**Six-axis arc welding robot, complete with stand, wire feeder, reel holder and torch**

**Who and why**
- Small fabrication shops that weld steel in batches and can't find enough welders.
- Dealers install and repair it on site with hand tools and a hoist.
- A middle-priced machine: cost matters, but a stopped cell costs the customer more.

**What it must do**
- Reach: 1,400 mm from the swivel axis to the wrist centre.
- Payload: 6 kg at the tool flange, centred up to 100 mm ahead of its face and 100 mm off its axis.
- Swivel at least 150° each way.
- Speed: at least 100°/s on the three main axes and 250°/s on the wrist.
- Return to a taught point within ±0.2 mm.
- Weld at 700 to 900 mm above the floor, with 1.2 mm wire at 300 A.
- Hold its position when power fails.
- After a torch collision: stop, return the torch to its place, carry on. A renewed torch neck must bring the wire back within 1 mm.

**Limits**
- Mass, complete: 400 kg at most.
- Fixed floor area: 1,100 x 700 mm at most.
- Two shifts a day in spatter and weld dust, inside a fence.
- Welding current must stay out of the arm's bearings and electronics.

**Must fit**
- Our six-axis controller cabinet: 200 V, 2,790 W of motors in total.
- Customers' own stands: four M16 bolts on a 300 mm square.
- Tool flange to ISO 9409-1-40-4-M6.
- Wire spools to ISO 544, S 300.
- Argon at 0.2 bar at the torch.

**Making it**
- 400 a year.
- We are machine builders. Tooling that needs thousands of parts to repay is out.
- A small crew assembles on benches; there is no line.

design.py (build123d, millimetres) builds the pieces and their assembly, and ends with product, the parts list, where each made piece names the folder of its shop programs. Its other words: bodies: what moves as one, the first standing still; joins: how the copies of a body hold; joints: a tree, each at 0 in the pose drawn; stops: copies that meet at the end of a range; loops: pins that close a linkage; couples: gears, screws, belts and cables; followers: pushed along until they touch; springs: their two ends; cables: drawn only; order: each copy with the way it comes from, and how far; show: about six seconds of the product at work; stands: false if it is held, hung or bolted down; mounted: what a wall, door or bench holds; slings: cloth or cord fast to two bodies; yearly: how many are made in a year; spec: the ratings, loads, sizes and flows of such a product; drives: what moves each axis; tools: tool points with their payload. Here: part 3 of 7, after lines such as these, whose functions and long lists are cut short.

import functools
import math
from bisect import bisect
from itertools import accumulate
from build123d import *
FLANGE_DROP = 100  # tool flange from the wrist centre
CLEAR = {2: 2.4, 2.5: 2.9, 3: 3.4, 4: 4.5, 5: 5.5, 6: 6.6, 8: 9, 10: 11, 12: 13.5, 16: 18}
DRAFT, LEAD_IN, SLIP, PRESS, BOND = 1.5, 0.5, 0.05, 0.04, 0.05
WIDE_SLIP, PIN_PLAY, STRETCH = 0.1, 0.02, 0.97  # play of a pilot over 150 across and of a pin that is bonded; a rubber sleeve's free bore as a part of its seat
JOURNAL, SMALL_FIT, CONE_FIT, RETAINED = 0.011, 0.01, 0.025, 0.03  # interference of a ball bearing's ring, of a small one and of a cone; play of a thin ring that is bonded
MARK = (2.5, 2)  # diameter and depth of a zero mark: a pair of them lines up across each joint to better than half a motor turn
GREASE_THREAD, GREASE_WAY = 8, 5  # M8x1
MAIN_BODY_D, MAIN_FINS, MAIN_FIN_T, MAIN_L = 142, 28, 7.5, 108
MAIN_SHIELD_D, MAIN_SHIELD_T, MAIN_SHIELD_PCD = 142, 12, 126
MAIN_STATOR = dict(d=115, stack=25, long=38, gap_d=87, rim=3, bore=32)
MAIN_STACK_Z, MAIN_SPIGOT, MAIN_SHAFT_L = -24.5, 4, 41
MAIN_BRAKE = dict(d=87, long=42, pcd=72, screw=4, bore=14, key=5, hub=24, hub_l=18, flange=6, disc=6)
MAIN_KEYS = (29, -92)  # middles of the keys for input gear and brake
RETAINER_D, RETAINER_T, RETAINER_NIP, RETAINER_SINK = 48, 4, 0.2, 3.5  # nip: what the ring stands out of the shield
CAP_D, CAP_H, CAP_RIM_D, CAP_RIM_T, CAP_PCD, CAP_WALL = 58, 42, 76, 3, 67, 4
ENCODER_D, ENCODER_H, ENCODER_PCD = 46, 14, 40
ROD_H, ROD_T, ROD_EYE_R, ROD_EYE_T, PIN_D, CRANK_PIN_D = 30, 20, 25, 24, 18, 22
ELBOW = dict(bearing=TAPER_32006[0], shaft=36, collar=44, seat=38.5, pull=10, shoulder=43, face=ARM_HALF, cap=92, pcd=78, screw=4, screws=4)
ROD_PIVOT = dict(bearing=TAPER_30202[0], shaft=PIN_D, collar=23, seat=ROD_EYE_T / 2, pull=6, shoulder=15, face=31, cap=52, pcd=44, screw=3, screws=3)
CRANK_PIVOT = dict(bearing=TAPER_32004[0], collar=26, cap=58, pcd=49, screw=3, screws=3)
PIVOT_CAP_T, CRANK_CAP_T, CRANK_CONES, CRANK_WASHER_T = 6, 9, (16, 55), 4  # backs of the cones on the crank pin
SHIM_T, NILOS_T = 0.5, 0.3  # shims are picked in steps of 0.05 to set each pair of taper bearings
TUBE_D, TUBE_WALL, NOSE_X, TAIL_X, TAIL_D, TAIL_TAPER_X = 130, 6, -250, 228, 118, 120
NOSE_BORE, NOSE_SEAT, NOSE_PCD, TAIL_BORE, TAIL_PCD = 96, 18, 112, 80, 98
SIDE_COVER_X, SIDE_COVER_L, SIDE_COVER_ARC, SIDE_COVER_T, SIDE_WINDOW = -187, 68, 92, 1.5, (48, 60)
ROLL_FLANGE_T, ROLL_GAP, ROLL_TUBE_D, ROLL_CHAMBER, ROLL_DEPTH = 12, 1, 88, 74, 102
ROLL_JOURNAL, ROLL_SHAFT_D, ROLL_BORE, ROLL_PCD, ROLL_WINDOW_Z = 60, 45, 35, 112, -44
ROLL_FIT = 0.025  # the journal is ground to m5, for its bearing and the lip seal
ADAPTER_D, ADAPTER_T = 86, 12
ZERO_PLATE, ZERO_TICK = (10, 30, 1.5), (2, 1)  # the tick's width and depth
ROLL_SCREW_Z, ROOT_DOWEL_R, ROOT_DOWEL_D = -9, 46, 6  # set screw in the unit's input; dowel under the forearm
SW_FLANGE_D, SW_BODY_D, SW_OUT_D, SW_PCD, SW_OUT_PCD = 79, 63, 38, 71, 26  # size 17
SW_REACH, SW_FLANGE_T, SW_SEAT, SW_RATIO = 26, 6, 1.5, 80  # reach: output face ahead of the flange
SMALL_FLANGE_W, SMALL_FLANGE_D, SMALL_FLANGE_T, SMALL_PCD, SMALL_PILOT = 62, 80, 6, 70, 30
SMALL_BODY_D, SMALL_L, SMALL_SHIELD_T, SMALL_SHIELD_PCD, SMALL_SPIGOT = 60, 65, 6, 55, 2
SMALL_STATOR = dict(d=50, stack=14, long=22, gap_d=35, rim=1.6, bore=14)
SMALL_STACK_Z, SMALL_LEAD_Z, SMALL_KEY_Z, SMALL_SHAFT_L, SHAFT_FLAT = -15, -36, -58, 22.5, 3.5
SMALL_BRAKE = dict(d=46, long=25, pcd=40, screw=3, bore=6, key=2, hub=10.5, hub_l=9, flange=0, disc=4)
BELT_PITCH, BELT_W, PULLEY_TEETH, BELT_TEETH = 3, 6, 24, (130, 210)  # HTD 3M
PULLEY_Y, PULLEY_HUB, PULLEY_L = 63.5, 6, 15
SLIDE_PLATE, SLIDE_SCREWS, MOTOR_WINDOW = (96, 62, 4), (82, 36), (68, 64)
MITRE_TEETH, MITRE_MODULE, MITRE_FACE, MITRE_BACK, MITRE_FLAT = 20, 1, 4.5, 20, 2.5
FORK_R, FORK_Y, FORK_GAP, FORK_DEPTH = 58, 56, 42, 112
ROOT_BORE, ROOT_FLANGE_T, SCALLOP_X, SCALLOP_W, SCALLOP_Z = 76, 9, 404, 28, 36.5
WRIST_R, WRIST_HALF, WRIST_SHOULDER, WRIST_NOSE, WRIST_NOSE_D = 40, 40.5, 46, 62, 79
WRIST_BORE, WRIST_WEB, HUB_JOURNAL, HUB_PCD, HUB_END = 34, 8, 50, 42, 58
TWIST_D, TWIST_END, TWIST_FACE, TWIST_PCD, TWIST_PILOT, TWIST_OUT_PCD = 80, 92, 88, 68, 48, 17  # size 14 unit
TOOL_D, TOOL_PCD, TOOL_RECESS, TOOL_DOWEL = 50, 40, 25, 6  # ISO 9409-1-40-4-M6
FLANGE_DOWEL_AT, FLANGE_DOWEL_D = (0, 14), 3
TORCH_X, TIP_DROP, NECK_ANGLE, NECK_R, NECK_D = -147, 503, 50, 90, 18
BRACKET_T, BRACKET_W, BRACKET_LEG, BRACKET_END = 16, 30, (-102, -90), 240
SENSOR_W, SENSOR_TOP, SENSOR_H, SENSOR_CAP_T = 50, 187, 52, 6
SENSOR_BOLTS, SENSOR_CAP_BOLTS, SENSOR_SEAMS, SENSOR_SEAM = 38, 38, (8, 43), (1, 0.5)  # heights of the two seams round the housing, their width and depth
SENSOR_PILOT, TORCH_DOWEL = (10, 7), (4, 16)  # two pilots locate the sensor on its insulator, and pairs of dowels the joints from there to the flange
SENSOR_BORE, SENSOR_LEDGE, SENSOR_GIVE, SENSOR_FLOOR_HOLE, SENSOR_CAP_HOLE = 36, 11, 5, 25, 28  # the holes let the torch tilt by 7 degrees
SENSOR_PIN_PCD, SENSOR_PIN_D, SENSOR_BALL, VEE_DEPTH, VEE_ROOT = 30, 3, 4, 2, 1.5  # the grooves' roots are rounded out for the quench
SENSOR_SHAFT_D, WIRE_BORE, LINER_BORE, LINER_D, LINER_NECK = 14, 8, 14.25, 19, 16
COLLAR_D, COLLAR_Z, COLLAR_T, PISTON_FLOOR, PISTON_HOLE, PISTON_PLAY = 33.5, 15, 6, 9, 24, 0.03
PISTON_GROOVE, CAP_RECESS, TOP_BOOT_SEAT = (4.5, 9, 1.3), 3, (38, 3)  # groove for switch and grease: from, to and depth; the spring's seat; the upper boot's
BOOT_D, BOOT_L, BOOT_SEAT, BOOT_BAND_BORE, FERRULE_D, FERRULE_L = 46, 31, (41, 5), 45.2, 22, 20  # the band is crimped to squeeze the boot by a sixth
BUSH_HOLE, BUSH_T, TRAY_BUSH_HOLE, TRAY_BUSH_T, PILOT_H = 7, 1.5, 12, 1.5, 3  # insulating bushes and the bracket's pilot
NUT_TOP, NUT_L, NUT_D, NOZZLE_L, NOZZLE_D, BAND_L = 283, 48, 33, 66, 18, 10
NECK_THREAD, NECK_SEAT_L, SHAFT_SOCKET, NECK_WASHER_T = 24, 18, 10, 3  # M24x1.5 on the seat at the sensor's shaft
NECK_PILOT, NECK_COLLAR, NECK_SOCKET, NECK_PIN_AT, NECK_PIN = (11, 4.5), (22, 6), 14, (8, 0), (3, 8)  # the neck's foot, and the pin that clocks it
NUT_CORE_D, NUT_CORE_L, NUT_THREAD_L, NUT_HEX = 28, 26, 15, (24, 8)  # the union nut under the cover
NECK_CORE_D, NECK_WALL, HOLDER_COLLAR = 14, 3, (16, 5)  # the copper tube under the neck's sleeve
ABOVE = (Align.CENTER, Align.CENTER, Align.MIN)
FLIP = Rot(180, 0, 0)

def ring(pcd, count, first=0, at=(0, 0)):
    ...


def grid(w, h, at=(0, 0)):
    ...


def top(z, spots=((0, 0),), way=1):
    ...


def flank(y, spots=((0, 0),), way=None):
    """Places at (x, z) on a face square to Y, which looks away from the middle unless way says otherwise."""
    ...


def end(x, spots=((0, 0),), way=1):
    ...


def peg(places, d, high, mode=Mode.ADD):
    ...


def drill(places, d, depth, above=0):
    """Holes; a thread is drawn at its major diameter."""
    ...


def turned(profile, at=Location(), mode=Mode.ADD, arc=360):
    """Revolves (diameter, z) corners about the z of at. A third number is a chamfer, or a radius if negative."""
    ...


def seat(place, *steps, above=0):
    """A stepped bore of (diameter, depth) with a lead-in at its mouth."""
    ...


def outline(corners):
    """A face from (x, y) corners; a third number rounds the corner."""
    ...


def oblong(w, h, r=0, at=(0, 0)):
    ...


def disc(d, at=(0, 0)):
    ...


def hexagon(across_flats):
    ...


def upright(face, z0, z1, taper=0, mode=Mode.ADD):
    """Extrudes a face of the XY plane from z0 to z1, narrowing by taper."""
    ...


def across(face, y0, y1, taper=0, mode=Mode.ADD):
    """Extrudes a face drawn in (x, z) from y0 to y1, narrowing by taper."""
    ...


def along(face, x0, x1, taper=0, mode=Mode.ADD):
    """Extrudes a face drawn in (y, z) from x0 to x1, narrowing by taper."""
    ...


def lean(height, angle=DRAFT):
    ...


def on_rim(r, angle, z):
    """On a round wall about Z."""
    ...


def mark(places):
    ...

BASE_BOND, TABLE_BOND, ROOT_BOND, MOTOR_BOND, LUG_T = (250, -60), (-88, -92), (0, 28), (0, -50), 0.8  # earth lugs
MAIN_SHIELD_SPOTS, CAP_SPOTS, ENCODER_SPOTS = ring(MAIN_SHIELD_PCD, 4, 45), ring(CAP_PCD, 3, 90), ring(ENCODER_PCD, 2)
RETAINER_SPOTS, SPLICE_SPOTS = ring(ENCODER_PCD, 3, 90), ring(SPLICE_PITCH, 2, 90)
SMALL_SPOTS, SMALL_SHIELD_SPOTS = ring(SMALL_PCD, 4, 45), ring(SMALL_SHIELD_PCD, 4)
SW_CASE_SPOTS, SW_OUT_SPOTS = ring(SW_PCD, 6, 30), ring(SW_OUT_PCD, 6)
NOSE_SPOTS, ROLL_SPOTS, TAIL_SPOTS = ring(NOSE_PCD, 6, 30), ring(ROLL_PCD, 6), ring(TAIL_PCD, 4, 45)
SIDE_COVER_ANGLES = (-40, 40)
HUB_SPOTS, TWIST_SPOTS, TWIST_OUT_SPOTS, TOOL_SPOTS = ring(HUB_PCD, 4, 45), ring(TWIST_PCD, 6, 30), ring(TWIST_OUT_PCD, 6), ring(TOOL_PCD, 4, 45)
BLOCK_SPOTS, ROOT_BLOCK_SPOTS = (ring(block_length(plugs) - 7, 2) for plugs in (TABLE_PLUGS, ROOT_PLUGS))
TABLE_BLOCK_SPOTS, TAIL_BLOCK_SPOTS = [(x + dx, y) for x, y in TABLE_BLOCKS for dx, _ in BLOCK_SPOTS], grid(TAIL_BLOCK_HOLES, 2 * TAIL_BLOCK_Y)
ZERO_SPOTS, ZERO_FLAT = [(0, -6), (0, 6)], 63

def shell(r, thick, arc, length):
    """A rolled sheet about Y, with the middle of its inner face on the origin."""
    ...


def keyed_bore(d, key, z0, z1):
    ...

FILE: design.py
def make_motor_shield():
    """z = 0 lies on the housing, and +z points into the motor."""
    floor = 10 - RETAINER_NIP - MAIN_SHIELD_T
    with BuildPart() as shield:
        turned([(27, MAIN_SPIGOT, LEAD_IN), (MAIN_STATOR["d"], MAIN_SPIGOT, LEAD_IN), (MAIN_STATOR["d"], 0), (MAIN_SHIELD_D, 0, LEAD_IN), (MAIN_SHIELD_D, -MAIN_SHIELD_T, 2),
                (32 - JOURNAL, -MAIN_SHIELD_T, LEAD_IN), (32 - JOURNAL, floor), (27, floor)])
        drill(top(0, MAIN_SHIELD_SPOTS), CLEAR[5], MAIN_SHIELD_T)
        drill(top(-MAIN_SHIELD_T, MAIN_SHIELD_SPOTS, -1), 9.5, 5.5)
        drill(top(MAIN_SPIGOT, ring(MAIN_BRAKE["pcd"], 3, 30) + [MOTOR_BOND]), 4, 12)
        drill(top(-MAIN_SHIELD_T, CAP_SPOTS + ENCODER_SPOTS, -1), 3, 10)
        drill(top(MAIN_SPIGOT, RETAINER_SPOTS), CLEAR[3], MAIN_SPIGOT + MAIN_SHIELD_T)
        drill(top(MAIN_SPIGOT, RETAINER_SPOTS), 6, RETAINER_SINK)
    return shield.part


def make_bearing_retainer():
    """Three screws from inside the shield draw it onto the rear bearing's outer ring."""
    with BuildPart() as plate:
        upright(disc(RETAINER_D), 0, RETAINER_T)
        drill(top(RETAINER_T), 27, RETAINER_T)
        drill(top(RETAINER_T, RETAINER_SPOTS), 3, RETAINER_T)
        drill(top(RETAINER_T, ENCODER_SPOTS), CLEAR[3], RETAINER_T)
    return plate.part


def key_outline(key, long, z):
    return oblong(long, key, key / 2).rotate(Axis.Z, 90).translate((0, z, 0))


def key_seat(d, key, long, z):
    """DIN 6885 keyway, on the +x side."""
    along(key_outline(key, long, z), d / 2 - 0.6 * key, d, mode=Mode.SUBTRACT)


def make_motor_shaft():
    rotor, stack_end, bearing = MAIN_STATOR["bore"] - BOND, MAIN_STACK_Z - MAIN_STATOR["stack"], 10 - RETAINER_NIP - MAIN_L - MAIN_SHIELD_T
    tail = bearing - RETAINER_T - 21
    with BuildPart() as shaft:
        turned([(0, MAIN_SHAFT_L), (15.98, MAIN_SHAFT_L, LEAD_IN), (15.98, 17), (20 + JOURNAL, 17, 1), (20 + JOURNAL, -16), (26, -16), (26, -20), (38, -20, LEAD_IN), (38, MAIN_STACK_Z), (rotor, MAIN_STACK_Z), (rotor, stack_end, LEAD_IN), (20, stack_end),
                (20, -60, LEAD_IN), (13.98, -60), (13.98, bearing), (12 + SMALL_FIT, bearing), (12 + SMALL_FIT, bearing - 10, LEAD_IN), (5.98, bearing - 10), (5.98, tail, LEAD_IN), (0, tail)])
        key_seat(16, 5, 16, MAIN_KEYS[0])
        key_seat(14, 5, 16, MAIN_KEYS[1])
        drill(top(MAIN_SHAFT_L), 5, 15)
    return shaft.part


CAP_GLAND = Pos(0, 1.5 - CAP_D / 2, -26) * Rot(90, 0, 0)


def make_encoder_cap():
    with BuildPart() as cap:
        inside = CAP_D - 2 * CAP_WALL
        turned([(inside, 0), (CAP_RIM_D, 0), (CAP_RIM_D, -CAP_RIM_T, LEAD_IN), (CAP_D, -CAP_RIM_T), (CAP_D, -CAP_H, -5), (0, -CAP_H), (0, 3 - CAP_H), (inside, 3 - CAP_H)])
        drill(top(0, CAP_SPOTS), CLEAR[3], CAP_RIM_T)
        drill([CAP_GLAND], 10, 8)
        peg([CAP_GLAND], 18, 3, Mode.SUBTRACT)
    return cap.part


def make_stator(d, stack, long, gap_d, rim, bore):
    """Laminations with their end windings; the stack runs from z = 0 downward."""
    over = (long - stack) / 2
    with BuildPart() as stator:
        turned([(gap_d, 0), (gap_d + 2, 0), (gap_d + 2, over, -1), (d - 2 * rim - 2, over, -1), (d - 2 * rim - 2, 0), (d, 0), (d, -stack), (d - 2 * rim - 2, -stack), (d - 2 * rim - 2, -stack - over, -1),
                (gap_d + 2, -stack - over, -1), (gap_d + 2, -stack), (gap_d, -stack)])
    return stator.part


def make_rotor(d, stack, long, gap_d, rim, bore):
    with BuildPart() as rotor:
        turned([(bore, 0), (gap_d - 1.2, 0), (gap_d - 1.2, -stack), (bore, -stack)])
        drill([Rot(0, 0, 45 * k) * Pos(gap_d / 2, 0, 0) for k in range(8)], gap_d / 15, stack)  # gaps between the magnets
    return rotor.part


def make_brake_body(d, long, pcd, screw, bore, key, hub, hub_l, flange, disc):
    """Coil, springs and armature plate, standing on z = 0."""
    pocket = pcd - 2 * screw - 2
    base = [(hub + 2, 0), (d, 0)] if flange else [(pocket, 0), (d, 0)]
    with BuildPart() as brake:
        turned([*base, (d, long, LEAD_IN), (hub + 2, long), (hub + 2, flange + disc), (pocket, flange + disc), *([(pocket, flange), (hub + 2, flange)] if flange else [])])
        drill(top(long, ring(pcd, 3, 30)), screw + 0.3, long)
    return brake.part


def make_brake_disc(d, long, pcd, screw, bore, key, hub, hub_l, flange, disc):
    rim, low = pcd - 2 * screw - 3, max(flange - 3, 0.5)
    with BuildPart() as rotor:
        turned([(0, low), (hub, low), (hub, flange + 0.1), (rim, flange + 0.1), (rim, flange + disc - 0.1), (hub, flange + disc - 0.1), (hub, low + hub_l), (0, low + hub_l)] if flange else
               [(0, 0.1), (rim, 0.1), (rim, disc - 0.1), (hub, disc - 0.1), (hub, low + hub_l), (0, low + hub_l)])
        keyed_bore(bore, key, 0, long)
    return rotor.part


def make_encoder_body(mouth):
    """Reader and cover, hanging from z = 0; its mouth clears the bearing's inner ring."""
    with BuildPart() as body:
        turned([(mouth, 0), (ENCODER_D, 0), (ENCODER_D, -ENCODER_H, 1), (0, -ENCODER_H), (0, 2 - ENCODER_H), (32, 2 - ENCODER_H), (32, -1.5), (mouth, -1.5)])
        drill(top(0, ENCODER_SPOTS), CLEAR[3], ENCODER_H)
    return body.part


def make_encoder_disc():
    with BuildPart() as wheel:
        turned([(6.02, -2), (13, -2), (13, -8), (30.5, -8), (30.5, -9), (13, -9), (13, -10.5), (6.02, -10.5)])
    return wheel.part


# ================================================================ pivots
def make_pivot_cap(bearing, shoulder, face, cap, pcd, screw, screws, **_):
    """Its spigot preloads the bearing through a shim; z = 0 lies on the ear."""
    cup, reach = bearing[1], face - shoulder - bearing[2] - SHIM_T
    with BuildPart() as lid:
        turned([(0, PIVOT_CAP_T), (cap, PIVOT_CAP_T, 1), (cap, 0), (cup - PRESS - SLIP, 0), (cup - PRESS - SLIP, -reach, LEAD_IN), (cup - 6, -reach), (cup - 6, 2.5), (0, 2.5)])
        drill(top(PIVOT_CAP_T, ring(pcd, screws)), CLEAR[screw], PIVOT_CAP_T)
        drill(top(PIVOT_CAP_T, ring(pcd, screws)), 1.5 * screw + 1.5, screw)
    return lid.part


def make_elbow_cap():
    return make_pivot_cap(**ELBOW)


def make_rod_cap():
    return make_pivot_cap(**ROD_PIVOT)


def make_crank_cap():
    """z = 0 lies on the crank's boss.."""
    (_, cup, _, _), spots = CRANK_PIVOT["bearing"], ring(CRANK_PIVOT["pcd"], CRANK_PIVOT["screws"])
    with BuildPart() as lid:
        turned([(0, CRANK_CAP_T), (CRANK_PIVOT["cap"], CRANK_CAP_T, 0.5), (CRANK_PIVOT["cap"], 0), (cup - PRESS - SLIP, 0), (cup - PRESS - SLIP, -4, LEAD_IN), (cup - 6, -4), (cup - 6, CRANK_CAP_T - 3), (0, CRANK_CAP_T - 3)])
        drill(top(CRANK_CAP_T, spots), CLEAR[3], CRANK_CAP_T)
        drill(top(CRANK_CAP_T, spots), 6, 4)
    return lid.part


def make_pivot_shaft(bearing, shaft, collar, seat, pull, shoulder, **_):
    """Slides into the middle link by hand up to its collar, and is bonded. The threads in its ends draw the cones on and the shaft out.."""
    journal, tip, back = bearing[0] + CONE_FIT, shoulder + bearing[2] - 1, shoulder - NILOS_T
    with BuildPart() as pin:
        turned([(0, tip), (journal, tip, LEAD_IN), (journal, back), (collar, back, LEAD_IN), (collar, seat), (shaft - RETAINED, seat), (shaft - RETAINED, -back, LEAD_IN), (journal, -back), (journal, -tip, LEAD_IN), (0, -tip)])
        drill([*top(tip), *top(-tip, way=-1)], pull, 2 * pull)
    return pin.part


def make_elbow_shaft():
    return make_pivot_shaft(**ELBOW)


def make_tail_pin():
    return make_pivot_shaft(**ROD_PIVOT)


def make_crank_pin():
    """z runs from the rod's middle into the crank."""
    (inner, outer), journal, collar = CRANK_CONES, CRANK_PIVOT["bearing"][0] + CONE_FIT, CRANK_PIVOT["collar"]
    with BuildPart() as pin:
        turned([(0, -ROD_EYE_T / 2), (CRANK_PIN_D + PRESS, -ROD_EYE_T / 2, LEAD_IN), (CRANK_PIN_D + PRESS, ROD_EYE_T / 2), (collar, ROD_EYE_T / 2), (collar, inner - NILOS_T), (journal, inner - NILOS_T, -0.6),
                (journal, outer - SHIM_T, LEAD_IN), (0, outer - SHIM_T)])
        drill(top(outer - SHIM_T), 8, 20)
    return pin.part


def roller_axis(sizes, inside):
    """Its tilt, the apex of the raceways."""
    (bore, outside, width, _), (cone, _, roller, _, angle) = sizes, inside
    pitch, a = (bore + outside) / 4, math.radians(angle)
    tilt = math.atan2(pitch * math.sin(a), pitch * math.cos(a) + roller / 2)
    return math.degrees(tilt), width - 0.53 * cone - pitch / math.tan(tilt), pitch / math.sin(tilt)


def make_taper_cup(sizes, inside):
    """The cup's back lies on z = 0."""
    (_, outside, _, cup), (_, corner, _, _, angle), (_, apex, _) = sizes, inside, roller_axis(sizes, inside)
    with BuildPart() as outer:
        turned([(2 * (0.04 + lean(-apex, angle)), 0), (outside, 0, -corner), (outside, cup), (2 * (0.04 + lean(cup - apex, angle)), cup)])
    return outer.part


def make_taper_cone(sizes, inside):
    """Inner ring with its rollers and cage."""
    (bore, outside, width, _), (cone, corner, roller, rollers, angle), (tilt, apex, away) = sizes, inside, roller_axis(sizes, inside)
    low, high, long = width - 0.87 * cone, width - 0.19 * cone, 0.68 * cone
    small, large = (2 * (lean(z - apex, 2 * tilt - angle) + 0.05) for z in (low, high))
    cage, flare, middle = (bore + outside) / 2 + 0.4 * roller, lean(0.82 * cone, tilt), (low + high) / 2
    with BuildPart() as inner:
        turned([(cage + way * flare - thick * roller, middle + way * 0.41 * cone) for way, thick in ((-1, 0.24), (-1, 0), (1, 0), (1, 0.24))])
        with Locations(*[Rot(0, 0, 360 * k / rollers) * Pos(0, 0, apex) * Rot(0, tilt, 0) * Pos(0, 0, away) for k in range(rollers)]):
            Cone(lean(away - long / 2, angle - tilt), lean(away + long / 2, angle - tilt), long)
        turned([(bore, width - cone), (small + 0.24 * roller, width - cone), (small + 0.24 * roller, low), (small, low), (large, high), (large + 0.7 * roller, high), (large + 0.7 * roller, width), (bore, width, -corner)])
    return inner.part


def ball_track(d, width, ball, mode=Mode.ADD):
    """The balls of a bearing whose outer ring floats, drawn as one ring."""
    if ball:
        with Locations((0, 0, width / 2)):
            Torus(d / 2, ball / 2, mode=mode)


def make_outer_ring(bore, outside, width, ball=0):
    inside = bore + 0.32 * (outside - bore) + 0.1
    with BuildPart() as outer:
        turned([(inside, 0), (outside, 0, 0.3), (outside, width, 0.3), (inside, width)])
        ball_track(inside, width, ball, Mode.SUBTRACT)
    return outer.part


def make_inner_ring(bore, outside, width, ball=0):
    race = bore + 0.32 * (outside - bore)
    with BuildPart() as inner:
        turned([(bore, 0), (race, 0), (race, width), (bore, width)])
        ball_track(race, width, ball)
    return inner.part


def make_lip_seal(bore, outside, width):
    with BuildPart() as seal:
        turned([(outside, 0, 0.3), (outside, width, 0.3), (outside - 3, width), (outside - 3, 1.5), (bore + 4, 1.5), (bore + 4, width - 1), (bore, width - 2), (bore + 1.5, width - 3.5), (bore + 1.5, 0)])
    return seal.part


# ================================================================ axis 4; z = 0 is the upper arm's nose, +z forward
ROLL_OUT = SW_REACH - ROLL_DEPTH  # the unit's output face
ROLL_FACE = 2 * ROLL_FLANGE_T + ROLL_GAP
ZERO_PLACE = Pos(0, -ZERO_FLAT, ROLL_FLANGE_T / 2) * Rot(90, 0, 0) * Rot(0, 0, 90)


def make_roll_cartridge():
    """Only its flange shows."""
    with BuildPart() as tube:
        turned([(80, ROLL_FLANGE_T, LEAD_IN), (TUBE_D, ROLL_FLANGE_T, LEAD_IN), (TUBE_D, 0, LEAD_IN), (NOSE_BORE - SLIP, 0), (NOSE_BORE - SLIP, -14, LEAD_IN), (ROLL_TUBE_D, -14), (ROLL_TUBE_D, -ROLL_DEPTH, 1),
                (SW_BODY_D, -ROLL_DEPTH, LEAD_IN), (SW_BODY_D, 14 - ROLL_DEPTH), (ROLL_CHAMBER, 14 - ROLL_DEPTH), (ROLL_CHAMBER, -6), (78 + RETAINED, -6), (78 + RETAINED, 4), (80, 4)])
        drill(top(ROLL_FLANGE_T, [(y, x) for x, y in NOSE_SPOTS]), 9.5, 5.5)
        drill(top(ROLL_FLANGE_T, [(y, x) for x, y in NOSE_SPOTS]), CLEAR[5], ROLL_FLANGE_T)
        drill(top(-ROLL_DEPTH, SW_CASE_SPOTS, -1), 4, 12)
        across(oblong(40, 44, 10, (0, NOSE_X - SIDE_COVER_X)), -ROLL_TUBE_D / 2, -28, mode=Mode.SUBTRACT)
        across(oblong(60, 30, 0, (0, ROLL_FLANGE_T / 2)), -ZERO_FLAT, -TUBE_D, mode=Mode.SUBTRACT)
        drill([ZERO_PLACE * Pos(*spot) for spot in ZERO_SPOTS], 3, 8)
    return tube.part


def roll_tick():
    return oblong(ZERO_TICK[0], ROLL_FLANGE_T + 4, 0, (0, ROLL_FACE - ROLL_FLANGE_T / 2))


def make_roll_shaft():
    back = ROLL_FACE - ROLL_FLANGE_T
    with BuildPart() as shaft:
        turned([(ROLL_BORE, ROLL_FACE + 4, 1), (ROOT_BORE - SLIP, ROLL_FACE + 4, LEAD_IN), (ROOT_BORE - SLIP, ROLL_FACE), (TUBE_D, ROLL_FACE, LEAD_IN), (TUBE_D, back, LEAD_IN), (ROLL_JOURNAL + ROLL_FIT, back), (ROLL_JOURNAL + ROLL_FIT, -6, 1),
                (ROLL_SHAFT_D, -6), (ROLL_SHAFT_D, ROLL_OUT - SW_SEAT, LEAD_IN), (SW_OUT_D, ROLL_OUT - SW_SEAT, 0.3), (SW_OUT_D, ROLL_OUT), (16, ROLL_OUT), (16, ROLL_OUT + WRIST_WEB), (ROLL_BORE, ROLL_OUT + WRIST_WEB)])
        drill(top(ROLL_FACE, [(y, x) for x, y in ROLL_SPOTS]), 6, ROLL_FLANGE_T)
        drill(top(ROLL_FACE, [(y, x) for x, y in NOSE_SPOTS]), 10, ROLL_FLANGE_T)  # the cartridge's screws go in and out through these
        drill(top(ROLL_FACE, [(-ROOT_DOWEL_R, 0)]), ROOT_DOWEL_D, 8)
        drill(top(ROLL_FACE + 4, ROOT_BLOCK_SPOTS), 3, 10)
        drill(top(ROLL_FACE + 4, [ROOT_BOND]), 4, 11)
        across(roll_tick(), TUBE_D / 2 - ZERO_TICK[1], TUBE_D, mode=Mode.SUBTRACT)
        drill(top(ROLL_OUT + WRIST_WEB, SW_OUT_SPOTS), CLEAR[4], WRIST_WEB)
        across(oblong(16, 30, 7, (0, ROLL_WINDOW_Z)), ROLL_SHAFT_D / 2, 12, mode=Mode.SUBTRACT)
    return shaft.part


def make_roll_adapter():
    """Between unit and motor."""
    with BuildPart() as adapter:
        turned([(SW_FLANGE_D, 2, LEAD_IN), (ADAPTER_D, 2, LEAD_IN), (ADAPTER_D, -ADAPTER_T, LEAD_IN), (SMALL_PILOT, -ADAPTER_T, LEAD_IN), (SMALL_PILOT, 0), (SW_FLANGE_D, 0)])
        drill(top(0, SW_CASE_SPOTS), CLEAR[4], ADAPTER_T)
        drill(top(-ADAPTER_T, SW_CASE_SPOTS, -1), 7.5, 4.5)
        drill(top(0, SMALL_SPOTS), 4, ADAPTER_T)
        drill([on_rim(ADAPTER_D / 2, 0, ROLL_SCREW_Z + SW_FLANGE_T)], 3.5, ADAPTER_D / 2)  # for the key of the set screw
    return adapter.part


def make_zero_plate():
    with BuildPart() as plate:
        upright(oblong(*ZERO_PLATE[:2], 1), 0, ZERO_PLATE[2])
        drill(top(ZERO_PLATE[2], ZERO_SPOTS), CLEAR[3], ZERO_PLATE[2])
        upright(oblong(4, ZERO_TICK[0], 0, (ZERO_PLATE[0] / 2, 0)), 0, ZERO_PLATE[2], mode=Mode.SUBTRACT)
    return plate.part

def make_side_cover():
    with BuildPart() as cover:
        shell(TUBE_D / 2, SIDE_COVER_T, SIDE_COVER_ARC, SIDE_COVER_L)
        drill([Pos(0, 0, -TUBE_D / 2) * Rot(0, angle, 0) * Pos(0, 0, TUBE_D / 2) for angle in SIDE_COVER_ANGLES], CLEAR[4], 1, 3)
    return cover.part


def make_tail_cover():
    with BuildPart() as cover:
        upright(disc(TAIL_D - 8), 0, SIDE_COVER_T)
        drill(top(SIDE_COVER_T, TAIL_SPOTS), CLEAR[4], SIDE_COVER_T)
        drill(top(SIDE_COVER_T, TAIL_BLOCK_SPOTS), CLEAR[3], SIDE_COVER_T)
    return cover.part


# ================================================================ strain-wave units; z = 0 is the face of the flange, the output at +z
def make_wave_case():
    """Case with circular spline and the output's crossed roller bearing, size 17."""
    with BuildPart() as case:
        turned([(SW_OUT_D + 0.1, SW_REACH - 2), (SW_BODY_D - SLIP, SW_REACH - 2, LEAD_IN), (SW_BODY_D - SLIP, 0), (SW_FLANGE_D - SLIP, 0), (SW_FLANGE_D - SLIP, -SW_FLANGE_T, LEAD_IN), (14.1, -SW_FLANGE_T), (14.1, -3), (44.1, -3),
                (44.1, 15), (48.1, 15), (48.1, 21), (SW_OUT_D + 0.1, 21)])
        drill(top(0, SW_CASE_SPOTS), CLEAR[4], SW_FLANGE_T)
    return case.part


def make_wave_output():
    """Output flange with the flexible cup."""
    with BuildPart() as cup:
        turned([(0, SW_REACH), (SW_OUT_D - SLIP, SW_REACH, 0.3), (SW_OUT_D - SLIP, 20.95), (48, 20.95), (48, 15.05), (44, 15.05), (44, -2), (42.6, -2), (42.6, 14), (0, 14)])
        drill(top(SW_REACH, SW_OUT_SPOTS), 4, 9)
    return cup.part


def shaft_flat(z0, z1, flat=SHAFT_FLAT):
    upright(oblong(4, 10, 0, (flat + 2, 0)), z0, z1, mode=Mode.SUBTRACT)


def make_wave_generator(with_shaft):
    """Elliptical cam in its thin bearing, drawn round: with its own shaft, or bored for the motor's, with a set screw."""
    tip = FORK_Y - PULLEY_Y - PULLEY_L
    with BuildPart() as cam:
        turned([(0, 7), (42.5, 7), (42.5, -1.5), (14, -1.5), *([(14, -SW_FLANGE_T), (7.98, -SW_FLANGE_T), (7.98, tip, LEAD_IN), (0, tip)] if with_shaft else [(14, ROLL_SCREW_Z - 3), (0, ROLL_SCREW_Z - 3)])])
        if with_shaft:
            shaft_flat(tip, tip + PULLEY_L)
        else:
            seat(top(ROLL_SCREW_Z - 3, way=-1)[0], (8, 20))
            drill(end(7, [(0, ROLL_SCREW_Z)]), 3, 4)
    return cam.part


def make_twist_case():
    """Size 14; z = 0 lies on the wrist body."""
    long, face = TWIST_END - WRIST_NOSE, TWIST_FACE - WRIST_NOSE
    with BuildPart() as case:
        turned([(TOOL_D + 1, long), (TWIST_D, long, 1), (TWIST_D, 0, LEAD_IN), (TWIST_PILOT - SLIP, 0), (TWIST_PILOT - SLIP, -14, LEAD_IN), (22, -14), (22, -32), (8.1, -32), (8.1, -3), (36.1, -3), (36.1, 13), (46.1, 13), (46.1, 21),
                (36.1, 21), (36.1, face - 1), (TOOL_D + 1, face - 1)])
        drill(top(long, TWIST_SPOTS), CLEAR[4], long)
        drill(top(long, TWIST_SPOTS), 7.5, 2)
        mark(top(long, [(-TOOL_D / 2 - 3, 0)]))
    return case.part


def make_twist_output():
    face = TWIST_FACE - WRIST_NOSE
    with BuildPart() as cup:
        turned([(0, face + 1.5), (10 - SLIP, face + 1.5, 0.3), (10 - SLIP, face), (36, face), (36, 20.95), (46, 20.95), (46, 13.05), (36, 13.05), (36, -2), (34.8, -2), (34.8, 12), (0, 12)])
        drill(top(face, TWIST_OUT_SPOTS), 3, 9)
        drill(top(face, [FLANGE_DOWEL_AT]), FLANGE_DOWEL_D, 4.5)
    return cup.part


def make_twist_generator():
    with BuildPart() as cam:
        turned([(0, 5), (34.7, 5), (34.7, -1.5), (8, -1.5), (8, MITRE_BACK - WRIST_NOSE), (5.98, MITRE_BACK - WRIST_NOSE), (5.98, 8 - WRIST_NOSE, LEAD_IN), (0, 8 - WRIST_NOSE)])
        shaft_flat(8 - WRIST_NOSE, MITRE_BACK - 1 - WRIST_NOSE, MITRE_FLAT)
    return cam.part


# ================================================================ wrist motor, three times
SMALL_LEAD_HOLE = Pos(0, SMALL_BODY_D / 2, SMALL_LEAD_Z) * Rot(-90, 0, 0)


def make_wrist_motor_housing():
    bore = SMALL_STATOR["d"] + BOND
    with BuildPart() as housing:
        turned([(0, 2.5), (SMALL_PILOT - SLIP, 2.5, LEAD_IN), (SMALL_PILOT - SLIP, 0), (SMALL_FLANGE_D, 0), (SMALL_FLANGE_D, -SMALL_FLANGE_T), (SMALL_BODY_D, -SMALL_FLANGE_T), (SMALL_BODY_D, -SMALL_L, LEAD_IN), (0, -SMALL_L)])
        upright(oblong(SMALL_FLANGE_W, SMALL_FLANGE_W), 3, -SMALL_L, mode=Mode.INTERSECT)
        seat(Pos(0, 0, -SMALL_L) * FLIP, (bore, SMALL_L + SMALL_STACK_Z), (bore - 2 * SMALL_STATOR["rim"], SMALL_L - 9), (22 - JOURNAL, SMALL_L - 1), (19, SMALL_L + 2.5))
        drill(top(0, SMALL_SPOTS), CLEAR[4], SMALL_FLANGE_T)
        drill(top(-SMALL_L, SMALL_SHIELD_SPOTS, -1), 2.5, 9)
        drill([SMALL_LEAD_HOLE], 6, 8, 1)
    return housing.part


def make_wrist_motor_shield():
    """Steel, because the brake disc runs on it."""
    with BuildPart() as shield:
        turned([(10.5, SMALL_SPIGOT), (SMALL_STATOR["d"], SMALL_SPIGOT, LEAD_IN), (SMALL_STATOR["d"], 0), (SMALL_BODY_D, 0), (SMALL_BODY_D, -SMALL_SHIELD_T, LEAD_IN),
                (13 - SMALL_FIT, -SMALL_SHIELD_T, 0.3), (13 - SMALL_FIT, 5 - SMALL_SHIELD_T), (10.5, 5 - SMALL_SHIELD_T)])
        drill(top(0, SMALL_SHIELD_SPOTS), CLEAR[2.5], SMALL_SHIELD_T)
        drill(top(SMALL_SPIGOT, ring(SMALL_BRAKE["pcd"], 3, 30) + ENCODER_SPOTS), 3, SMALL_SPIGOT + SMALL_SHIELD_T)
    return shield.part


def make_wrist_motor_shaft():
    rotor, stack_end, tail = SMALL_STATOR["bore"] - BOND, SMALL_STACK_Z - SMALL_STATOR["stack"], -SMALL_L - SMALL_SHIELD_T - 11
    with BuildPart() as shaft:
        turned([(0, SMALL_SHAFT_L), (7.98, SMALL_SHAFT_L, LEAD_IN), (7.98, -8), (11, -8), (11, -12), (17, -12), (17, SMALL_STACK_Z), (rotor, SMALL_STACK_Z), (rotor, stack_end, LEAD_IN), (10, stack_end),
                (10, -44, LEAD_IN), (5.98, -44), (5.98, tail, LEAD_IN), (0, tail)])
        shaft_flat(SMALL_SHAFT_L - PULLEY_L, SMALL_SHAFT_L)
        key_seat(6, 2, 8, SMALL_KEY_Z)
    return shaft.part


def make_slide_plate():
    """Its slots tension the belt."""
    with BuildPart() as plate:
        upright(oblong(*SLIDE_PLATE[:2], 4), 0, SLIDE_PLATE[2])
        drill(top(SLIDE_PLATE[2]), SMALL_PILOT, SLIDE_PLATE[2])
        drill(top(SLIDE_PLATE[2], SMALL_SPOTS), 4, SLIDE_PLATE[2])
        for spot in grid(*SLIDE_SCREWS):
            upright(oblong(8.5, CLEAR[4], CLEAR[4] / 2, spot), 0, SLIDE_PLATE[2], mode=Mode.SUBTRACT)
    return plate.part


PULLEY_R = PULLEY_TEETH * BELT_PITCH / (2 * math.pi)
BELT_LAND, BELT_BACK, BELT_TOOTH = 0.38, 0.8, 1.15


def make_pulley():
    """The hub's end lies on z = 0; its set screw points along x."""
    tips = 2 * (PULLEY_R - BELT_LAND)
    with BuildPart() as pulley:
        turned([(8, 0), (16, 0), (16, PULLEY_HUB), (26, PULLEY_HUB), (26, PULLEY_HUB + 1), (tips, PULLEY_HUB + 1), (tips, PULLEY_L - 1), (26, PULLEY_L - 1), (26, PULLEY_L), (8, PULLEY_L)])
        with Locations(*[Rot(0, 0, 360 * (k + 0.5) / PULLEY_TEETH) * Pos(tips / 2, 0, PULLEY_HUB + 1) for k in range(PULLEY_TEETH)]):
            Box(2 * BELT_TOOTH + 0.3, 1.9, PULLEY_L - PULLEY_HUB - 2, align=ABOVE, mode=Mode.SUBTRACT)
        drill(end(8, [(0, PULLEY_HUB / 2)]), 3, 5)
    return pulley.part


def make_belt(teeth):
    """Round two equal pulleys, at the origin and further along x."""
    centres, half_turn = (teeth - PULLEY_TEETH) * BELT_PITCH / 2, math.pi * PULLEY_R

    def point(s, depth):
        lap, s = divmod(s, centres + half_turn)
        r, a = PULLEY_R - depth, math.pi / 2 - max(s - centres, 0) / PULLEY_R
        x, y = min(s, centres) + r * math.cos(a), r * math.sin(a)
        return (centres - x, -y) if lap % 2 else (x, y)

    flank_points = [(-0.9, BELT_LAND - 0.03), (-0.55, BELT_LAND + BELT_TOOTH), (0.55, BELT_LAND + BELT_TOOTH), (0.9, BELT_LAND - 0.03)]
    with BuildPart() as belt:
        wide = 2 * (PULLEY_R + BELT_BACK)
        upright(oblong(centres + wide, wide, wide / 2, (centres / 2, 0)), -BELT_W / 2, BELT_W / 2)
        upright(outline([point((k + 0.5) * BELT_PITCH + u, depth) for k in range(teeth) for u, depth in flank_points]), -BELT_W / 2, BELT_W / 2, mode=Mode.SUBTRACT)
    return belt.part


def make_mitre_gear():
    """Straight teeth on a cone whose apex is the origin; the hub points to +z."""
    r, depth = MITRE_TEETH * MITRE_MODULE / 2, MITRE_MODULE / math.sqrt(2)
    inner = 1 - MITRE_FACE / (r * math.sqrt(2))

    def gap(size):
        flanks = [(1.2, 1.24), (0, 0.85), (-1.25, 0.48)]  # height over the pitch cone, and half the gap there
        points = [(r + h * depth, w * MITRE_MODULE, r - h * depth) for h, w in flanks]
        return Face(Wire.make_polygon([Vector(x, way * y, z) * size for way, row in ((1, points), (-1, points[::-1])) for x, y, z in row]))

    with BuildPart() as gear:
        tip, root = (r + depth, r - depth), (r - 1.6 * depth, r + 1.6 * depth)
        turned([(6, root[1] * inner), (2 * root[0] * inner, root[1] * inner), (2 * tip[0] * inner, tip[1] * inner), (2 * tip[0], tip[1]), (2 * root[0], root[1]), (16, root[1]), (16, MITRE_BACK), (6, MITRE_BACK)])
        space = Solid.make_loft([gap(size).outer_wire() for size in (inner - 0.05, 1.05)], ruled=True)
        add([Rot(0, 0, 360 * k / MITRE_TEETH) * space for k in range(MITRE_TEETH)], mode=Mode.SUBTRACT)
        drill(end(8, [(0, MITRE_BACK - 4)]), 3, 6)
    return gear.part


# ================================================================ wrist; the origin is its centre, the tool points to -z
def make_wrist_body():
    unit = FORK_Y - SW_REACH
    with BuildPart() as body:
        across(outline([(-WRIST_R, -WRIST_SHOULDER), (WRIST_R, -WRIST_SHOULDER), (WRIST_R, 0), (-WRIST_R, 0)]), -WRIST_HALF, WRIST_HALF)
        across(disc(2 * WRIST_R), -WRIST_HALF, WRIST_HALF)
        upright(disc(WRIST_NOSE_D), -WRIST_SHOULDER, -WRIST_NOSE)
        seat(flank(-WRIST_HALF)[0], (SW_BODY_D + 2, WRIST_HALF - unit - SW_SEAT), (SW_OUT_D, WRIST_HALF - unit))
        seat(flank(WRIST_HALF)[0], (WRIST_BORE, WRIST_HALF + unit - WRIST_WEB))
        seat(top(-WRIST_NOSE, way=-1)[0], (TWIST_PILOT, 15), (24, WRIST_NOSE - 10))
        drill(flank(-unit, SW_OUT_SPOTS), CLEAR[4], WRIST_WEB)
        drill(flank(WRIST_HALF, HUB_SPOTS), 3, 10)
        drill(top(-WRIST_NOSE, TWIST_SPOTS, -1), 4, 12)
        drill(top(WRIST_R), GREASE_THREAD, 11)  # the mitre gears are greased through it
        drill(top(WRIST_R), GREASE_WAY, WRIST_R)
        drill(flank(WRIST_NOSE_D / 2, [(0, 2.5 - WRIST_NOSE)]), MARK[0], 1.5)
    return body.part


def make_wrist_hub():
    """The far journal of axis 5, which carries the cross shaft."""
    nose, seat_d = MITRE_BACK + 2, 16 - SMALL_FIT
    with BuildPart() as hub:
        turned([(seat_d, nose, 0.3), (WRIST_BORE - SLIP, nose, LEAD_IN), (WRIST_BORE - SLIP, WRIST_HALF), (HUB_JOURNAL - RETAINED, WRIST_HALF, LEAD_IN), (HUB_JOURNAL - RETAINED, FORK_Y), (HUB_JOURNAL + 4, FORK_Y), (HUB_JOURNAL + 4, HUB_END),
                (seat_d, HUB_END, 0.3), (seat_d, HUB_END - 5), (13, HUB_END - 5), (13, nose + 5), (seat_d, nose + 5)])
        drill(top(HUB_END, HUB_SPOTS), CLEAR[3], HUB_END - WRIST_HALF)
    return hub.part


def make_cross_shaft():
    tip = PULLEY_Y + PULLEY_L
    with BuildPart() as shaft:
        turned([(0, 8), (5.98, 8, LEAD_IN), (5.98, MITRE_BACK), (10, MITRE_BACK), (10, MITRE_BACK + 2), (7.98, MITRE_BACK + 2), (7.98, tip, LEAD_IN), (0, tip)])
        shaft_flat(PULLEY_Y, tip)
        shaft_flat(8, MITRE_BACK - 1, MITRE_FLAT)
    return shaft.part


def make_tool_flange():
    """ISO 9409-1-40-4-M6."""
    thick = FLANGE_DROP - TWIST_FACE
    with BuildPart() as flange:
        turned([(TOOL_RECESS, 0, LEAD_IN), (TOOL_D, 0, LEAD_IN), (TOOL_D, -thick, LEAD_IN), (10, -thick, 0.3), (10, -7), (TOOL_RECESS, -7)])
        drill(top(0, TOOL_SPOTS), 6, thick)
        drill(top(0, [(TOOL_PCD / 2, 0)]), TOOL_DOWEL, thick)
        drill(top(0, TWIST_OUT_SPOTS), CLEAR[3], thick)
        drill(top(-thick, [FLANGE_DOWEL_AT], -1), FLANGE_DOWEL_D, 4)
        mark([on_rim(TOOL_D / 2, 180, -5)])
    return flange.part


# ================================================================ torch, in the wrist's frame
SENSOR_MID, SENSOR_LOW = -SENSOR_TOP - SENSOR_H / 2, -SENSOR_TOP - SENSOR_H
SENSOR_BACK = TORCH_X + SENSOR_W / 2
SENSOR_MOUNTS = [(0, SENSOR_MID + way * SENSOR_BOLTS / 2) for way in (1, -1)]
SENSOR_CAP_SPOTS = grid(SENSOR_CAP_BOLTS, SENSOR_CAP_BOLTS)
BRACKET_JOINT = [(-72, 0), (-52, 0)]
BRACKET_DOWELS, LEG_DOWELS = [(-77, 10), (-47, -10)], [(way * 9, way * 9) for way in (1, -1)]  # the leg's are from the sensor's middle
BRACKET_UNDER, BRACKET_LAP = -FLANGE_DROP - BRACKET_T, 8
BRACKET_STEP, BRACKET_LAP_END = BRACKET_JOINT[0][0] - 10.5, BRACKET_JOINT[1][0] + 10


def make_torch_bracket():
    """The arm on the flange; z = 0 lies on the flange."""
    with BuildPart() as arm:
        upright(disc(TOOL_D + 4), 0, -BRACKET_T)
        upright(outline([(BRACKET_JOINT[0][0] - 10, -BRACKET_W / 2), (0, -BRACKET_W / 2), (0, BRACKET_W / 2), (BRACKET_JOINT[0][0] - 10, BRACKET_W / 2)]), 0, -BRACKET_T)
        fillet(arm.edges().filter_by(Axis.Z).filter_by(lambda edge: -30 < edge.center().X < 0), 8)
        upright(oblong(60, 60, 0, (BRACKET_LAP_END - 30, 0)), 0, -BRACKET_LAP, mode=Mode.SUBTRACT)
        drill(top(0, TOOL_SPOTS), CLEAR[6], BRACKET_T)
        upright(disc(TOOL_RECESS - SLIP), 0, PILOT_H)
        drill(top(0, [(TOOL_PCD / 2, 0)]), TOOL_DOWEL, 10)
        drill(top(0, BRACKET_JOINT), 6, BRACKET_T)
        drill(top(0, BRACKET_DOWELS), TORCH_DOWEL[0], BRACKET_T)
    return arm.part


def torch_angle_side():
    (front, back), tip, z = BRACKET_LEG, BRACKET_LAP_END - 0.5, -FLANGE_DROP
    return outline([(tip, z), (front - 6, z, 3), (front - 6, -SENSOR_TOP + 9), (front, -SENSOR_TOP + 3, 5.5), (front, -BRACKET_END), (back, -BRACKET_END), (back, BRACKET_UNDER, 5.5),
                    (BRACKET_STEP, BRACKET_UNDER), (BRACKET_STEP, z - BRACKET_LAP), (tip, z - BRACKET_LAP)])


def make_torch_angle():
    """Laps onto the bracket and carries the sensor."""
    with BuildPart() as angle:
        across(torch_angle_side(), -BRACKET_W / 2, BRACKET_W / 2)
        drill(top(-FLANGE_DROP, BRACKET_JOINT), CLEAR[6], BRACKET_LAP)
        drill(end(BRACKET_LEG[1], SENSOR_MOUNTS), BUSH_HOLE, BRACKET_LEG[1] - BRACKET_LEG[0])
        drill(top(-FLANGE_DROP, BRACKET_DOWELS), TORCH_DOWEL[0], BRACKET_LAP)
        drill(end(BRACKET_LEG[1], [(y, SENSOR_MID + z) for y, z in LEG_DOWELS]), TORCH_DOWEL[0], BRACKET_LEG[1] - BRACKET_LEG[0])
    return angle.part


def make_torch_insulator():
    """A second barrier, after the sensor's liner, between the welding current and the wrist. The screws' bushes and the leg's dowels reach 8 mm into it, and the sensor's pilots 7 mm from the other side."""
    thick, mounts = BRACKET_LEG[0] - SENSOR_BACK, [(0, z - SENSOR_MID) for _, z in SENSOR_MOUNTS]
    with BuildPart() as block:
        upright(oblong(SENSOR_W, SENSOR_H), 0, thick)
        drill(top(thick, mounts), BUSH_HOLE, thick)
        drill(top(thick, LEG_DOWELS), TORCH_DOWEL[0], TORCH_DOWEL[1] / 2 + 1)
        drill(top(0, mounts, -1), SENSOR_PILOT[0], SENSOR_PILOT[1] + 1)
    return block.part


SENSOR_PINS, VEE_ANGLES = ring(SENSOR_PIN_PCD, 3), (0, 120, 240)
SENSOR_THREAD, NUT_Z = SENSOR_SHAFT_D, -NUT_TOP - SENSOR_LOW
SEAT_TOP, CAP_TOP = NUT_Z - NECK_WASHER_T, SENSOR_H + SENSOR_CAP_T
SEAT_FACE = SEAT_TOP - NECK_SEAT_L
CORE_TOP = SEAT_FACE - NECK_COLLAR[1] - NUT_HEX[1] + NUT_CORE_L
SHAFT_TOP, SHAFT_LOW, SLEEVE_THREAD_L, CABLE_SLEEVE = CAP_TOP + 26, SEAT_TOP - SHAFT_SOCKET, 14, (34, 78)
SLEEVE_Z = SHAFT_TOP - SLEEVE_THREAD_L
PISTON_Z = COLLAR_Z + COLLAR_T
PISTON_H, SPRING_Z, SENSOR_SWITCH_Z = SENSOR_H - SENSOR_GIVE - PISTON_Z, PISTON_Z + PISTON_FLOOR, PISTON_Z + PISTON_GROOVE[0] + 1.9
SPRING = dict(wire=3, outer=32, active_coils=3, free_length=44, fitted_length=SENSOR_H + CAP_RECESS - SPRING_Z)  # 215 N as fitted
SPRING_BORE, PILOT_SPOTS = SPRING["outer"] + 0.6, [(0, z - SENSOR_LOW) for _, z in SENSOR_MOUNTS]


def seam_floor():
    """What the seams leave of the housing's section; they run out beside the insulator."""
    deep = SENSOR_SEAM[1]
    return oblong(2 * SENSOR_W, SENSOR_W - 2 * deep, 4 - deep, (SENSOR_W / 2 + deep, 0))


def make_sensor_housing():
    """z = 0 is its lower face. It is hard anodised for the piston, which is greased through the screw in its side. The inside is."""
    pilot, long = SENSOR_PILOT
    with BuildPart() as housing:
        upright(oblong(SENSOR_W, SENSOR_W, 4), 0, SENSOR_H)
        for z in SENSOR_SEAMS:
            upright(oblong(SENSOR_W + 2, SENSOR_W + 2).cut(seam_floor()).face(), z, z + SENSOR_SEAM[0], mode=Mode.SUBTRACT)
        upright(disc(BOOT_SEAT[0]), 0, -BOOT_SEAT[1])
        peg(end(SENSOR_W / 2, PILOT_SPOTS), pilot - PIN_PLAY, long)
        drill(top(0), SENSOR_BORE, BOOT_SEAT[1])
        seat(Pos(0, 0, SENSOR_H), (SENSOR_BORE, SENSOR_H - SENSOR_LEDGE), (SENSOR_FLOOR_HOLE, SENSOR_H))
        drill(top(SENSOR_LEDGE, SENSOR_PINS), SENSOR_PIN_D, SENSOR_LEDGE)
        drill(top(SENSOR_H, SENSOR_CAP_SPOTS), 4, 12)
        drill(end(SENSOR_W / 2 + long, PILOT_SPOTS), 5, 11.5)
        drill(flank(-SENSOR_W / 2, [(-7, SENSOR_H / 2)]), 4, 11)
        drill(flank(SENSOR_W / 2, [(0, SENSOR_SWITCH_Z)]), 10, 10)
    return housing.part


def make_sensor_cap():
    """Its recess centres the spring, its underside stops the piston, and its collar takes the upper boot."""
    collar, high = TOP_BOOT_SEAT
    with BuildPart() as cap:
        upright(oblong(SENSOR_W, SENSOR_W, 4), 0, SENSOR_CAP_T)
        upright(disc(collar), SENSOR_CAP_T, SENSOR_CAP_T + high)
        drill(top(0, way=-1), SPRING_BORE, CAP_RECESS)
        drill(top(0, way=-1), SENSOR_CAP_HOLE, SENSOR_CAP_T + high)
        drill(top(SENSOR_CAP_T, SENSOR_CAP_SPOTS), CLEAR[4], SENSOR_CAP_T)
    return cap.part


def make_sensor_shaft():
    """Carries wire, gas and current through the sensor, inside the liner.."""
    with BuildPart() as shaft:
        turned([(WIRE_BORE, SHAFT_TOP), (SENSOR_SHAFT_D, SHAFT_TOP, 1), (SENSOR_SHAFT_D, SHAFT_LOW, LEAD_IN), (WIRE_BORE, SHAFT_LOW)])
    return shaft.part


def make_sensor_liner():
    """Insulates the whole sensor from the welding current.."""
    bore, neck, high = LINER_BORE, LINER_NECK - BOND, SLEEVE_Z
    with BuildPart() as liner:
        turned([(bore, NUT_Z), (LINER_D, NUT_Z, LEAD_IN), (LINER_D, COLLAR_Z), (neck, COLLAR_Z), (neck, high, 0.3), (bore, high)])
    return liner.part


def make_sensor_collar():
    """Its three V-grooves sit on three balls, so the torch comes back to one place. It tips off them at 6 N m and lifts the piston, whichever way it goes.."""
    with BuildPart() as collar:
        turned([(LINER_NECK, 0), (COLLAR_D, 0), (COLLAR_D, COLLAR_T, LEAD_IN), (LINER_NECK + 4, COLLAR_T, -0.5), (LINER_NECK + 4, 2 * COLLAR_T, LEAD_IN), (LINER_NECK, 2 * COLLAR_T)])
        vee = Plane.YZ * outline([(-VEE_DEPTH - 1, -1), (VEE_DEPTH + 1, -1), (0, VEE_DEPTH)])
        for angle in VEE_ANGLES:
            for groove in (vee, Plane.YZ * disc(VEE_ROOT, (0, VEE_DEPTH - VEE_ROOT / 3))):
                extrude(Rot(0, 0, angle) * groove, COLLAR_D, mode=Mode.SUBTRACT)
    return collar.part


def make_sensor_piston():
    """Passes the spring's force to the collar."""
    d, (low, high, deep) = SENSOR_BORE - PISTON_PLAY, PISTON_GROOVE
    with BuildPart() as piston:
        turned([(PISTON_HOLE, 0), (d, 0, LEAD_IN), (d, low), (d - 2 * deep, low + deep), (d - 2 * deep, high - deep), (d, high), (d, PISTON_H, LEAD_IN),
                (SPRING_BORE, PISTON_H), (SPRING_BORE, PISTON_FLOOR), (PISTON_HOLE, PISTON_FLOOR)])
    return piston.part


def make_sensor_pin():
    """Locating pin with a ball head."""
    centre = COLLAR_Z + VEE_DEPTH - SENSOR_BALL / math.sqrt(2) - SENSOR_LEDGE
    with BuildPart() as pin:
        turned([(0, -4.5), (SENSOR_PIN_D - 0.02, -4.5, 0.3), (SENSOR_PIN_D - 0.02, 0), (3.7, 0), (3.7, 0.5), (3, 1), (3, 3), (0, 3)])
        with Locations((0, 0, centre)):
            Sphere(SENSOR_BALL / 2 - 0.01)
    return pin.part


def make_sensor_spring():
    with BuildPart() as spring:
        turned([(SPRING["outer"] - 2 * SPRING["wire"], 0), (SPRING["outer"], 0), (SPRING["outer"], SPRING["fitted_length"]), (SPRING["outer"] - 2 * SPRING["wire"], SPRING["fitted_length"])])
    return spring.part


SENSOR_TRAVEL = 2  # of the switch


def make_sensor_switch():
    """Screw-in plunger switch; z = 0 bears on the housing."""
    with BuildPart() as switch:
        turned([(0, 16), (9, 16), (9, 8), (14, 8), (14, 0), (10, 0), (10, -6.5), (3.1, -6.5), (3.1, SENSOR_TRAVEL - 4), (0, SENSOR_TRAVEL - 4)])
    return switch.part


def make_sensor_plunger():
    with BuildPart() as plunger:
        turned([(0, -4), (3, -4), (3, -8.2, -1.4), (0, -8.2)])
    return plunger.part


def make_sensor_boot():
    """Its lip rides on the liner's ferrule."""
    with BuildPart() as boot:
        turned([(FERRULE_D, -BOOT_L), (28, -BOOT_L, -2), (30, -23), (40, -17, -2), (36, -12), (BOOT_D, -7, -2), (BOOT_D, 0), (BOOT_SEAT[0], 0), (BOOT_SEAT[0], -6), (31, -12), (34, -16), (26, -21), (25, -26), (FERRULE_D, -26)])
    return boot.part


def make_top_boot():
    """Keeps weld dust out of the sensor; z = 0 lies on the cap, and its lip rides on the liner."""
    collar, high = TOP_BOOT_SEAT
    with BuildPart() as boot:
        turned([(collar, 0), (collar + 3, 0), (collar + 3, high + 3, -1.5), (28, high + 5), (20, high + 8), (LINER_NECK, high + 8), (LINER_NECK, high + 6.5), (19, high + 6.5), (27, high + 3.5), (collar, high + 1.5)])
    return boot.part


def make_neck_seat():
    """Brazed onto the sensor's shaft."""
    socket, (pilot, long), face = SENSOR_SHAFT_D + 0.1, NECK_PILOT, -NECK_SEAT_L
    with BuildPart() as head:
        turned([(socket, 0, LEAD_IN), (NECK_THREAD, 0, 1), (NECK_THREAD, face, 1), (pilot, face, 0.3), (pilot, face + long + 0.5), (WIRE_BORE, face + long + 0.5), (WIRE_BORE, -SHAFT_SOCKET), (socket, -SHAFT_SOCKET)])
        drill(top(face, [NECK_PIN_AT], -1), NECK_PIN[0], NECK_PIN[1] / 2 + 1)
    return head.part


def make_neck_foot():
    """z = 0 meets the seat. The neck is brazed in while a jig holds its bend in line with the pin, so a new neck brings the tip back within 0.5 mm.."""
    socket, (pilot, long), (collar, thick) = NECK_CORE_D + 0.1, NECK_PILOT, NECK_COLLAR
    with BuildPart() as foot:
        turned([(WIRE_BORE, long), (pilot - PIN_PLAY, long, 0.3), (pilot - PIN_PLAY, 0), (collar, 0), (collar, -thick), (NECK_D, -thick), (NECK_D, -thick - NECK_SOCKET, LEAD_IN),
                (socket, -thick - NECK_SOCKET, LEAD_IN), (socket, -thick), (WIRE_BORE, -thick)])
        drill(top(0, [NECK_PIN_AT]), NECK_PIN[0], NECK_PIN[1] / 2)
    return foot.part


def make_neck_nut():
    """Draws the neck's foot onto its seat without turning it."""
    (flats, high), bore, room = NUT_HEX, NECK_D + 0.4, NECK_THREAD - 1.5
    with BuildPart() as nut:
        turned([(NECK_THREAD, 0), (NUT_CORE_D, 0, LEAD_IN), (NUT_CORE_D, -NUT_CORE_L), (bore, -NUT_CORE_L), (bore, high - NUT_CORE_L), (room, high - NUT_CORE_L), (room, -NUT_THREAD_L), (NECK_THREAD, -NUT_THREAD_L)])
        upright(disc(NUT_CORE_D + 2).cut(hexagon(flats)).face(), -NUT_CORE_L, high - 2 - NUT_CORE_L, mode=Mode.SUBTRACT)
    return nut.part


def make_nut_cover():
    """Rubber; it is drawn back along the neck to get at the nut."""
    floor = CORE_TOP - NUT_CORE_L - NUT_Z
    with BuildPart() as cover:
        turned([(STRETCH * NUT_CORE_D, 0), (NUT_D, 0, 2), (NUT_D, -NUT_L + 12), (NUT_D + 2, -NUT_L + 11), (NUT_D + 2, -NUT_L, 1.5), (NECK_D + 0.1, -NUT_L), (NECK_D + 0.1, floor), (STRETCH * NUT_CORE_D, floor)])
    return cover.part


NECK_TOP = SENSOR_LOW + SEAT_FACE - NECK_COLLAR[1]
NECK_KNEE = -TIP_DROP - TORCH_X / math.tan(math.radians(NECK_ANGLE))  # where the two straights would meet
